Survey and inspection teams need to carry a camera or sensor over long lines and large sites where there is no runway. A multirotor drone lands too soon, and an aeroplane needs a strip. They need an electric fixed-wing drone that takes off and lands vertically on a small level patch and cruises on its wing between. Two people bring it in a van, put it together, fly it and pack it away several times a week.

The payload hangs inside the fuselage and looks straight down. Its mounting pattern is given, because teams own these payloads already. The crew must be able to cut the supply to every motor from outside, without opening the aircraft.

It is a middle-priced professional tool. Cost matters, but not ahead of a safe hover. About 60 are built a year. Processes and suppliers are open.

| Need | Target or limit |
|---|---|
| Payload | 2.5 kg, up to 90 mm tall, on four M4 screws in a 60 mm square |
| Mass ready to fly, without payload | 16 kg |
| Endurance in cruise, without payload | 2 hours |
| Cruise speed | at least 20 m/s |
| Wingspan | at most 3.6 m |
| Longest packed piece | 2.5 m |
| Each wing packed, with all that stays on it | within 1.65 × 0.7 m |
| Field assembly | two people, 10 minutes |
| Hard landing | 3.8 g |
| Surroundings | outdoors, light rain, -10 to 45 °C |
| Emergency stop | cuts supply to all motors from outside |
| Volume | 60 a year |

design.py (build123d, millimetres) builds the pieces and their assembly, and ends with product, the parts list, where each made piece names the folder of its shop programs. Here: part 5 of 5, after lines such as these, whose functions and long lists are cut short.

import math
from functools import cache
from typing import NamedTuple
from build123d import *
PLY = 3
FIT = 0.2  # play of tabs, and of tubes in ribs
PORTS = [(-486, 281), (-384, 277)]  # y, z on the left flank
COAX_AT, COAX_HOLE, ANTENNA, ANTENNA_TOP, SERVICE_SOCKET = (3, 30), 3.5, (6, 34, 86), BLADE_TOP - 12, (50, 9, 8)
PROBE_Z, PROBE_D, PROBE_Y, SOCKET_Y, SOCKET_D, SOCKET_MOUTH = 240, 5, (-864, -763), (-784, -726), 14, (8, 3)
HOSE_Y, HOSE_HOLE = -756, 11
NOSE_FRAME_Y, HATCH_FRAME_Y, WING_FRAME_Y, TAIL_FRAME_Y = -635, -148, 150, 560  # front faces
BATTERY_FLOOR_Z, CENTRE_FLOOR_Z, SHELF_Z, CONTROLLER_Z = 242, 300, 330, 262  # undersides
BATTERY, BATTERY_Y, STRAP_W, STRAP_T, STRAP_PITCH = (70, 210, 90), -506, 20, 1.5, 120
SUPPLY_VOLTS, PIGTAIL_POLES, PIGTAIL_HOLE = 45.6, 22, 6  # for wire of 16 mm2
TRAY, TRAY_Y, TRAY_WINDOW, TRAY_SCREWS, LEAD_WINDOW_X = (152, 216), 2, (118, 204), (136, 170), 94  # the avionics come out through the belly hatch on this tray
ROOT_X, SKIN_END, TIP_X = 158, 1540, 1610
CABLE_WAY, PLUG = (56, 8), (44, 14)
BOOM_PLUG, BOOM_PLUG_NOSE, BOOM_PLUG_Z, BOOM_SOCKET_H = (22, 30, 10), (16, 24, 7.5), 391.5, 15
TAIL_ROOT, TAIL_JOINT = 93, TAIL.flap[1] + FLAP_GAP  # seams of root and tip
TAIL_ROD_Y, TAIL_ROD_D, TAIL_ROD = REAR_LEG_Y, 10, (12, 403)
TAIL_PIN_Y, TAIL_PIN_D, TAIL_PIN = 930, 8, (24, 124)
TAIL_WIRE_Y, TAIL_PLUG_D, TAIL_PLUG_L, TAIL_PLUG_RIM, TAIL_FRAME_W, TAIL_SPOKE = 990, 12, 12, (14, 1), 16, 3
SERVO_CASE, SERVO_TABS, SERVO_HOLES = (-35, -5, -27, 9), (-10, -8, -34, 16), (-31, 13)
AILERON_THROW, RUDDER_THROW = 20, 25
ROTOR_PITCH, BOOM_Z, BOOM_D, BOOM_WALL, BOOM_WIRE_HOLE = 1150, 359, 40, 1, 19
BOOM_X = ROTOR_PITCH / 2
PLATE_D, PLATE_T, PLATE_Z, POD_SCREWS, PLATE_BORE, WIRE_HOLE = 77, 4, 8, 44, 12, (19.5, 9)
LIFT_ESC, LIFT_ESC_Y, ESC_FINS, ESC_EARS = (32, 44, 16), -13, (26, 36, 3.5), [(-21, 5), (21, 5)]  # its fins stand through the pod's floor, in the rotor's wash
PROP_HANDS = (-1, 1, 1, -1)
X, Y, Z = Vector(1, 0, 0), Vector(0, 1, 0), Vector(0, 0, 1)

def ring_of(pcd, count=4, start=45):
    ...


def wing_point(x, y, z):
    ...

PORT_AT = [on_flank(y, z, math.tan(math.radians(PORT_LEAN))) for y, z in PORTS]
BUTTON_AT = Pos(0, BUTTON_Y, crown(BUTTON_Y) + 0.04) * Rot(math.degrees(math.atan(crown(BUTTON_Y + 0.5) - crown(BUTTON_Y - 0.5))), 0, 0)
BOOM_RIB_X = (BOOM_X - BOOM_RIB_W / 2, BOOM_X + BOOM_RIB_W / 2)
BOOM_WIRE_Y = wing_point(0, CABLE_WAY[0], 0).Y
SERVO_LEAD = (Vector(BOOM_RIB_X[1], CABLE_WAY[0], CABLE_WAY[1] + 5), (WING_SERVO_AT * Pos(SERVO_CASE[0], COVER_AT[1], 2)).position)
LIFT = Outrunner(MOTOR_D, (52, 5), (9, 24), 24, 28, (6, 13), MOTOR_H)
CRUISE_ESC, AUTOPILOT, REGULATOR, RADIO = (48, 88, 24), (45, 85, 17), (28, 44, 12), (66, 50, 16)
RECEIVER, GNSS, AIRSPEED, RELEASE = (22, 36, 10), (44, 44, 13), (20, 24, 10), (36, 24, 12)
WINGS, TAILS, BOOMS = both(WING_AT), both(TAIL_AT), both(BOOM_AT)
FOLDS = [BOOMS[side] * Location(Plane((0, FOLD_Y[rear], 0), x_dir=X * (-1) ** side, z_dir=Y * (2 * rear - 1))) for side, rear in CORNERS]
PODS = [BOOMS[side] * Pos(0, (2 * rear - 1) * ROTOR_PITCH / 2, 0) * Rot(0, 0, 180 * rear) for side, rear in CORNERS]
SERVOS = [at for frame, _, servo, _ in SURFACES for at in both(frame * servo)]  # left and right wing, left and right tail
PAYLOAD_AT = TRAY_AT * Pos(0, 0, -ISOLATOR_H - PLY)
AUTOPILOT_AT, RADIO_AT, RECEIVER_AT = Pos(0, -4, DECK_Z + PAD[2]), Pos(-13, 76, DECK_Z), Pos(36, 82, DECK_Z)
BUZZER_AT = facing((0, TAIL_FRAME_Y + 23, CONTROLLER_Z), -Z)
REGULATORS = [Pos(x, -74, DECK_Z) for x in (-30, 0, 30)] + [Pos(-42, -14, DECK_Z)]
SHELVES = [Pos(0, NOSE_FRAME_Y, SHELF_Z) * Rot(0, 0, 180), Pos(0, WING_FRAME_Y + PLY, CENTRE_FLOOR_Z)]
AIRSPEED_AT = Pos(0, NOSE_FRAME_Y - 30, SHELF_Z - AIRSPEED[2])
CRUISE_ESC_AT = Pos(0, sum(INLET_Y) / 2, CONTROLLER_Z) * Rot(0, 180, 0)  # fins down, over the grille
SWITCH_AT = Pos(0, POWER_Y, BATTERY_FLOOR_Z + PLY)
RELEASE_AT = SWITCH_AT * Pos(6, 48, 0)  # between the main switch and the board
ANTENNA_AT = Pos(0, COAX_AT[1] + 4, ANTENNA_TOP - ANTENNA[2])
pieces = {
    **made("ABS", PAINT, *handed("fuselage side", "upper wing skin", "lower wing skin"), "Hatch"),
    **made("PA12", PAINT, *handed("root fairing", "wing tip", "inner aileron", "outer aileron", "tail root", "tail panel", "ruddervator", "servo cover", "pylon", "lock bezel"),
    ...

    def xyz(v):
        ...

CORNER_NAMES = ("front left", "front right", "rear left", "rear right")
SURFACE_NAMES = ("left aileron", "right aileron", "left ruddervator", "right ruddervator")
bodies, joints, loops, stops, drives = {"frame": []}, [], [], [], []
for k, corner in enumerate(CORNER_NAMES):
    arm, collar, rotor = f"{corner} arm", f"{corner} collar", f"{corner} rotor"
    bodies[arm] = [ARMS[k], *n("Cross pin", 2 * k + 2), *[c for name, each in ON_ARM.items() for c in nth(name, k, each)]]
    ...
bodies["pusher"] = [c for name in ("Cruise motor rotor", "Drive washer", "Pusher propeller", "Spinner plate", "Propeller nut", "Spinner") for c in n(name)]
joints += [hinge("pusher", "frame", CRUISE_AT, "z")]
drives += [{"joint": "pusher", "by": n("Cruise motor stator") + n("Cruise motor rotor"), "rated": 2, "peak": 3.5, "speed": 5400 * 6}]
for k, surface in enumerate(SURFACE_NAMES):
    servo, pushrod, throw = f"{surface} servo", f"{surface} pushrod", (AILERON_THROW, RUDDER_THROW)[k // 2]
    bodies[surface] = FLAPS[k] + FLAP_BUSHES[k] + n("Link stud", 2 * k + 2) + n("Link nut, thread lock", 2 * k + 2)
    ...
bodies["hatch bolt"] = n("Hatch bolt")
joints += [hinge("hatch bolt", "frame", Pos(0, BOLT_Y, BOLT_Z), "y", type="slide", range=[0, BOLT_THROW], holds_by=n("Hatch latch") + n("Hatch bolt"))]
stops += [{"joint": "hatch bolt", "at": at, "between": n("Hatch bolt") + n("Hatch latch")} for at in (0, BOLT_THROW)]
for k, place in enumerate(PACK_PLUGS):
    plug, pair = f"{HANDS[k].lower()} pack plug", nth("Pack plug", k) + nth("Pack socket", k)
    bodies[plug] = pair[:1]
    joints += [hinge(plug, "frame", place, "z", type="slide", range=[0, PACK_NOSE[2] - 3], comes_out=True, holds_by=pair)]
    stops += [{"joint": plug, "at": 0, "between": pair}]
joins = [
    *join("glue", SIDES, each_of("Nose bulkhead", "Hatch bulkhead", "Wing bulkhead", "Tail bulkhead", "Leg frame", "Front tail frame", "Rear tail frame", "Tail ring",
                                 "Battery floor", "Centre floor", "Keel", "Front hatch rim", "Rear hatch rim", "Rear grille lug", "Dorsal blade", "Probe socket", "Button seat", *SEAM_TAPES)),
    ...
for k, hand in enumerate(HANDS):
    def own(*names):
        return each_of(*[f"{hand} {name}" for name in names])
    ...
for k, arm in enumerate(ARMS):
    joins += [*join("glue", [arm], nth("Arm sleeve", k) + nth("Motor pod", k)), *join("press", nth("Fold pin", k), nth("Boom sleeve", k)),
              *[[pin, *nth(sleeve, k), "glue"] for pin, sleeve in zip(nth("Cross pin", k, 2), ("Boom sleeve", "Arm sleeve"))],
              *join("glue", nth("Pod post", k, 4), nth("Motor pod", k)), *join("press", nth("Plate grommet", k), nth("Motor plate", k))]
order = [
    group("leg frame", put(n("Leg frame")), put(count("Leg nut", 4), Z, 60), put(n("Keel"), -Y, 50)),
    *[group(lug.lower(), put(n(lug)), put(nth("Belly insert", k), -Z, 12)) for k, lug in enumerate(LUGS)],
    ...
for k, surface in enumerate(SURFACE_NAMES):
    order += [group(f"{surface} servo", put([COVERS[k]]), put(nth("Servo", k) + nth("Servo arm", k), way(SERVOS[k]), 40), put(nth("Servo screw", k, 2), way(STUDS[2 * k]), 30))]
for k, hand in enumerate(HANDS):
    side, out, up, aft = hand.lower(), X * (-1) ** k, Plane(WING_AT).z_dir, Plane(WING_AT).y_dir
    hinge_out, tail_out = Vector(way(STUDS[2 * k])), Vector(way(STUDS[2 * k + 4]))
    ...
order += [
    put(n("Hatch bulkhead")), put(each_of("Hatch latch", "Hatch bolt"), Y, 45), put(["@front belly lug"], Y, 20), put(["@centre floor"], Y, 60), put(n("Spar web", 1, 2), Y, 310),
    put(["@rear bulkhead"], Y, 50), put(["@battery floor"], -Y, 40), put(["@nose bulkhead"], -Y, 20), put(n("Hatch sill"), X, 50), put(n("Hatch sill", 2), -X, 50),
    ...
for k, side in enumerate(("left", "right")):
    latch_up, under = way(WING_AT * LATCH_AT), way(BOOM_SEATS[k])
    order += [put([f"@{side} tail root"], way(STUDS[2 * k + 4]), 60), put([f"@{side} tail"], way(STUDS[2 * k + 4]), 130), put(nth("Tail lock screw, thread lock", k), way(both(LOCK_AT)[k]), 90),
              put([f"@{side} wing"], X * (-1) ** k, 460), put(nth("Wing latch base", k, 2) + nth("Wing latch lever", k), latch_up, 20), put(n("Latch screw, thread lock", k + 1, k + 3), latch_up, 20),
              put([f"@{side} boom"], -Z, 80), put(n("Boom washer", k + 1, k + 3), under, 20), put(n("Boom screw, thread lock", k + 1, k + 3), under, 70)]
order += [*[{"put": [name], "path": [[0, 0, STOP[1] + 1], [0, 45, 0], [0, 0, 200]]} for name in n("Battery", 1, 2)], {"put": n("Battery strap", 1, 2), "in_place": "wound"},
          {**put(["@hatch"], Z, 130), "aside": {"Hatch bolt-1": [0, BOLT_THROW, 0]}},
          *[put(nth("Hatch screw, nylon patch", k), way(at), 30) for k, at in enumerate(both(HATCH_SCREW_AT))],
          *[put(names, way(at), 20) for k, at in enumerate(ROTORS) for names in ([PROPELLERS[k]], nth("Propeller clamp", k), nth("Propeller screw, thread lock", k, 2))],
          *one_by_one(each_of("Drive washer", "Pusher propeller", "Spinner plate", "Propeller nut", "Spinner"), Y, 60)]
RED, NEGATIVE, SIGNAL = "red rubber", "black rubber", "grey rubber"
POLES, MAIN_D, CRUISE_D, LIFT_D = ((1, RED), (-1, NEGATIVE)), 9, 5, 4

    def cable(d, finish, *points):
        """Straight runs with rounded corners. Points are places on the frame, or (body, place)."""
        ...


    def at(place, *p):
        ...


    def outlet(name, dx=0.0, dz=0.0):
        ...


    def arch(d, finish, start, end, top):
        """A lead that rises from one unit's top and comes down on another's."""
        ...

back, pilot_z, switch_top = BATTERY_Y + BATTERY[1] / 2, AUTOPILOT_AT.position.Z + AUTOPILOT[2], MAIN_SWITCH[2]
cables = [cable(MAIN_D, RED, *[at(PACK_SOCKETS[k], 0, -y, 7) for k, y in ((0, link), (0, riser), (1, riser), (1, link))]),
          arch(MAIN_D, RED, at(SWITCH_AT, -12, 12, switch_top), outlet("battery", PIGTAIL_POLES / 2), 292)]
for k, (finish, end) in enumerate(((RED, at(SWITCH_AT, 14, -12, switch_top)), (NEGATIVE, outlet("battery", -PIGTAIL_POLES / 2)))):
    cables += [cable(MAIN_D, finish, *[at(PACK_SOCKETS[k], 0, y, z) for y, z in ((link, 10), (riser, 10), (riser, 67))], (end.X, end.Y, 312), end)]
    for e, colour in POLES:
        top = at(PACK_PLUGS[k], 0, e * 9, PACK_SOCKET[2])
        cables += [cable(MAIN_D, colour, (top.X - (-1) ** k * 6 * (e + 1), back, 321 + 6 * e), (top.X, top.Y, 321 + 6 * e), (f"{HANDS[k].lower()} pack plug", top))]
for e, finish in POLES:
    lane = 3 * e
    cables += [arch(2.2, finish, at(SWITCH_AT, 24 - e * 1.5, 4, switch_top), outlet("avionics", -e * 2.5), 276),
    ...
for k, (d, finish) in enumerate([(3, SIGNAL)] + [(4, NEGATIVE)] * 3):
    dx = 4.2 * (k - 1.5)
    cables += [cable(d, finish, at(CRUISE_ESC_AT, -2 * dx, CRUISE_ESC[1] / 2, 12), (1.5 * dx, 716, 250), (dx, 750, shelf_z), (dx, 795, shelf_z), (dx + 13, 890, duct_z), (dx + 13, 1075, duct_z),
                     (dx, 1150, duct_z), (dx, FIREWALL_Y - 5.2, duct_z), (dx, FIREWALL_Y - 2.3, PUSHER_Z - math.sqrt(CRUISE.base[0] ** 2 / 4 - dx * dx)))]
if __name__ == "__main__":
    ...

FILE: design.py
    for k, hand in enumerate(("left", "right")):
        s = (-1) ** k

        def wing(x, dy=0.0, dz=0.0):
            return wing_point(s * x, CABLE_WAY[0] + dy, CABLE_WAY[1] + dz)

        def tail(x, y, z=0.0):
            return at(TAILS[k], s * x, y, z)

        def boom(dx, y, z):
            return Vector(s * (BOOM_X + dx), y, z)

        for end, lane in (("front", -1), ("rear", 1)):
            for e, finish in POLES:
                start, dy, dz = outlet(f"{end} {hand}", e * 3.6), lane * 4.5, e * 2.2 - 1
                x = s * (LEAD_WINDOW_X - 2 + 2.2 * e)
                cables += [cable(LIFT_D, finish, start, start + Z * (24 - 3 * lane), (start.X + s * 16, -142, 284 - 3 * lane), (x, -122 + lane * 2, 284 - 3 * lane), (x, -92 + dy, 284),
                                 (x, -80 + dy, 322), wing(52 + dz, dy, -40), wing(52 - dz, dy, dz), wing(104, dy, dz), wing(ROOT_X - 15.2, lane * 12 + e * 3))]
        cables += [cable(4, SIGNAL, (s * 16, 2, pilot_z), (s * 16, 2, 344), wing(42, 0, -32), wing(42, 0, 5), wing(100, 0, 5), wing(ROOT_X - 15.2, 0, 3)),
                   cable(3, SIGNAL, wing(ROOT_X + 14.1, 0, 4), wing(250, 0, 7), wing(BOOM_RIB_X[0], 0, 7.5), wing(BOOM_X - 13, 0, 8), wing(BOOM_X + 16, 0, 8),
                         *[wing_point(s * p.X, p.Y, p.Z) for p in SERVO_LEAD]),
                   cable(3, SIGNAL, (s * 9, 30, pilot_z), (s * 9, 30, 344), (s * 34, 150, 340), (s * 34, 561, 300), (s * 38, 900, 298), (s * 38, TAIL_PIN_Y, 298), (s * 30, 962, 306), tail(44, TAIL_WIRE_Y - 3),
                         tail(66, TAIL_WIRE_Y), tail(TAIL_ROOT - FIT - TAIL_PLUG_L, TAIL_WIRE_Y)),
                   cable(3, SIGNAL, tail(TAIL_ROOT + TAIL_PLUG_L, TAIL_WIRE_Y), tail(160, TAIL_WIRE_Y), tail(160, 1016, 5), tail(160, TAIL_ROD_Y, 9), tail(158, 1094, 3), at(SERVOS[k + 2], s * SERVO_CASE[0], -9, 2))]
        for c in (k, k + 2):
            arm, fore = f"{CORNER_NAMES[c]} arm", 1 if c > 1 else -1
            up = Plane(FOLDS[c]).y_dir.Z
            for d, finish, e, x in ((LIFT_D, RED, 1, 7.5), (LIFT_D, NEGATIVE, -1, 7.5), (2.4, SIGNAL, 0, 9.5)):
                lane, rise = fore * (3.2 if e else 7), 4.5 * e
                cables += [cable(d, finish, wing(ROOT_X + 14.1, 4 * lane * abs(e) + 3 * e + lane * (not e), 0), wing(210, lane, e * 2.4), wing(BOOM_RIB_X[0], lane, e * 2.4),
                                 wing(BOOM_X - BOOM_PLUG[0] / 2, lane, e * 2.4 - 1)),
                           cable(d, finish, *[boom(2.5 * e, BOOM_WIRE_Y + lane, z) for z in (BOOM_PLUG_Z - BOOM_PLUG[2], BOOM_Z + rise)], boom(x, BOOM_WIRE_Y + fore * 40, BOOM_Z + rise),
                                 at(FOLDS[c], x, up * rise, -22), (arm, at(FOLDS[c], x, up * rise, 24)), *[(arm, at(FOLDS[c], -12 * (-1) ** i, up * rise, 62 + 37 * i)) for i in range(4)],
                                 *[(arm, at(PODS[c], dx, y, z)) for dx, y, z in ((6 * e, 62, -5), (10 * e + 6 * (not e), 28, -9 + 3 * (not e)), (10 * e + 6 * (not e), LIFT_ESC_Y + LIFT_ESC[1] / 2, -9 + 3 * (not e)))])]
            for dx, dy in ring_of(3.5, 3, 90):
                hole, low = WIRE_HOLE[0] + dy, -11 - 1.2 * dy
                cables += [cable(3, NEGATIVE, *[(arm, at(PODS[c], dx, y, z)) for y, z in ((LIFT_ESC_Y + LIFT_ESC[1] / 2, low), (hole, low), (hole, PLATE_Z + PLATE_T + LIFT.stack[0] - 2.5))])]

    def to_pilot(x, y=-38):
        return [(x, -146, 360), (x, y, 352), (x, y, pilot_z)]

    def from_below(lane):
        """Forward from the tail bay, and up beside the tray to the autopilot."""
        return [(30 + lane, 400, 240), (70 + lane, 170, 270), (LEAD_WINDOW_X - 4 + lane, 120, 276), (LEAD_WINDOW_X - 4 + lane, 90, 276), (LEAD_WINDOW_X - 4 + lane, 80, 336), (18, 14 + lane, 344), (18, 14 + lane, pilot_z)]

    along_hatch = [(-44, NOSE_FRAME_Y + 2, 358), (-76, -560, 356), (-84, -400, 362), (-70, -220, 366)]

    cables += [
        arch(3, SIGNAL, at(REGULATORS[0], 0, 14, REGULATOR[2]), (-18, -30, pilot_z), 336), arch(3, SIGNAL, at(REGULATORS[1], 0, 14, REGULATOR[2]), (0, -28, pilot_z), 336),
        arch(3, SIGNAL, at(REGULATORS[3], 2, 4, REGULATOR[2]), (-18, -10, pilot_z), 336), arch(3, SIGNAL, at(RADIO_AT, 10, -12, RADIO[2]), (0, 32, pilot_z), 335), arch(3, SIGNAL, at(RECEIVER_AT, 0, -8, RECEIVER[2]), (17, 30, pilot_z), 335),
        cable(3, SIGNAL, at(CRUISE_ESC_AT, 0, -CRUISE_ESC[1] / 2, 20), (0, 590, 242), (4, TAIL_FRAME_Y - 15, 236), *from_below(0)),
        cable(3, SIGNAL, BUZZER_AT.position + X * 11 - Z * 4, (28, TAIL_FRAME_Y + 23, 256), (30, TAIL_FRAME_Y - 15, 238), *from_below(4)),
        cable(3, SIGNAL, at(REGULATORS[2], 6, REGULATOR[1] / 2, 7), at(REGULATORS[2], 8, 46, 7), at(PAYLOAD_AT, 44, -22, PLY)),
        cable(3, SIGNAL, outlet("sense"), outlet("sense", 0, 60), (30, -190, 350), *to_pilot(14)),
        cable(3, SIGNAL, at(SHELVES[0], 10, 8, PLY + 9), (-24, NOSE_FRAME_Y - 3, 350), *along_hatch, *to_pilot(-6)),
        cable(3, SIGNAL, at(AIRSPEED_AT, -AIRSPEED[0] / 2, 4, 4), (-36, NOSE_FRAME_Y - 26, 324), (-38, NOSE_FRAME_Y - 18, 350), *[(x + 3, y, z - 5) for x, y, z in along_hatch], *to_pilot(-12)),
        arch(3, SIGNAL, at(SHELVES[1], 0, 20, PLY + GNSS[2]), (4, 18, pilot_z), 350),
        cable(3, SIGNAL, at(BUTTON_AT, -3, 0, -24), at(BUTTON_AT, -3, 0, -44), (-8, 150, 360), (-5, 12, 354), (-5, 12, pilot_z)),
        cable(3, SIGNAL, at(BUTTON_AT, 3, 0, -24), at(BUTTON_AT, 3, 0, -44), (10, 150, 366), (12, -146, 368), at(RELEASE_AT, 12, 5, 98), at(RELEASE_AT, 12, 5, RELEASE[2])),
        arch(3, SIGNAL, at(RELEASE_AT, 4, -5, RELEASE[2]), at(SWITCH_AT, 20, 18, switch_top), 280),
        cable(2.5, NEGATIVE, at(RADIO_AT, 0, 8, RADIO[2]), at(RADIO_AT, 0, 8, 40), (*COAX_AT, 390), (*COAX_AT, ANTENNA_AT.position.Z)),
        cable(4, SIGNAL, at(PORT_AT[0], 12, 0, -10.3), (80, PORTS[0][0] + 16, 282), (80, back + 10, 290), (70, back + 36, 290), (30, back + 36, 290), (30, back, 290)),
        cable(4, SIGNAL, at(PORT_AT[0], -12, 0, -10.3), (78, PORTS[0][0] - 12, 284), (78, -492, 346), (0, -450, 344), (-30, back + 20, 346), (-30, back + 20, 300), (-30, back, 300)),
        cable(3, SIGNAL, at(PORT_AT[1], 12, 0, -10.3), at(PORT_AT[1], 14, 0, -24), (86, -300, 300), (56, -210, 350), *to_pilot(8)),
        *[cable(3, "clear", (s * 1.6, PROBE_Y[1], PROBE_Z), (s * 1.6, HOSE_Y + 2.5, PROBE_Z), (s * 1.6, HOSE_Y + 2.5, PROBE_Z + 30), (s * 4, -710, 325),
                at(AIRSPEED_AT, s * 4, -AIRSPEED[1] / 2, 5)) for s in (-1, 1)],
    ]

    def rotors(turn):
        return {f"{corner} rotor": hand * turn for corner, hand in zip(CORNER_NAMES, PROP_HANDS)}

    def surfaces(roll, left, right):
        return dict(zip(SURFACE_NAMES, (roll * AILERON_THROW, -roll * AILERON_THROW, left * RUDDER_THROW, right * RUDDER_THROW)))

    product = {
        "name": "Fixed-wing VTOL drone",
        "yearly": 60,
        "pieces": pieces, "bodies": bodies, "joins": joins, "joints": joints, "loops": loops, "stops": stops, "drives": drives, "cables": cables, "order": order,
        "balances": True,
        "tools": [{"on": "Payload plate-1", "at": xyz(PAYLOAD_AT.position), "payload_kg": 2.5}],
        "carries": [{"on": ["Payload plate-1"], "newtons": 25}],
        "show": [{"move": rotors(1440), "seconds": 1.6, "steady": True},
                 {"move": {**rotors(2520), "pusher": -900, **surfaces(0, 0.6, 0.6)}, "seconds": 1.4, "steady": True},
                 {"move": {**rotors(2880), "pusher": -1980, **surfaces(1, 1, -1)}, "seconds": 1.1, "steady": True},
                 {"move": {"pusher": -3060, **surfaces(-1, -1, 1)}, "seconds": 1.1, "steady": True},
                 {"move": {**rotors(3600), "pusher": -3600, **surfaces(0, 0, 0)}, "seconds": 1, "steady": True}],
        # Loads: full thrust on a front and a rear arm and on the pusher, and the batteries at 3.8 g.
        "spec": {"grams": 16000, "size": [2 * TIP_X, None, 660], "volts": SUPPLY_VOLTS, "watts": 520, "run_hours": 2, "use": "outdoor", "celsius": [-10, 45],
                 "loads": [{"on": "Motor plate-1", "newtons": 95, "way": [0, 0, 1]}, {"on": "Motor plate-4", "newtons": 95, "way": [0, 0, 1]},
                           {"on": "Firewall-1", "newtons": 85, "way": [0, -1, 0]}, {"on": "Battery floor-1", "newtons": 205, "way": [0, 0, -1], "at": [0, BATTERY_Y, BATTERY_FLOOR_Z + PLY]}]},
    }
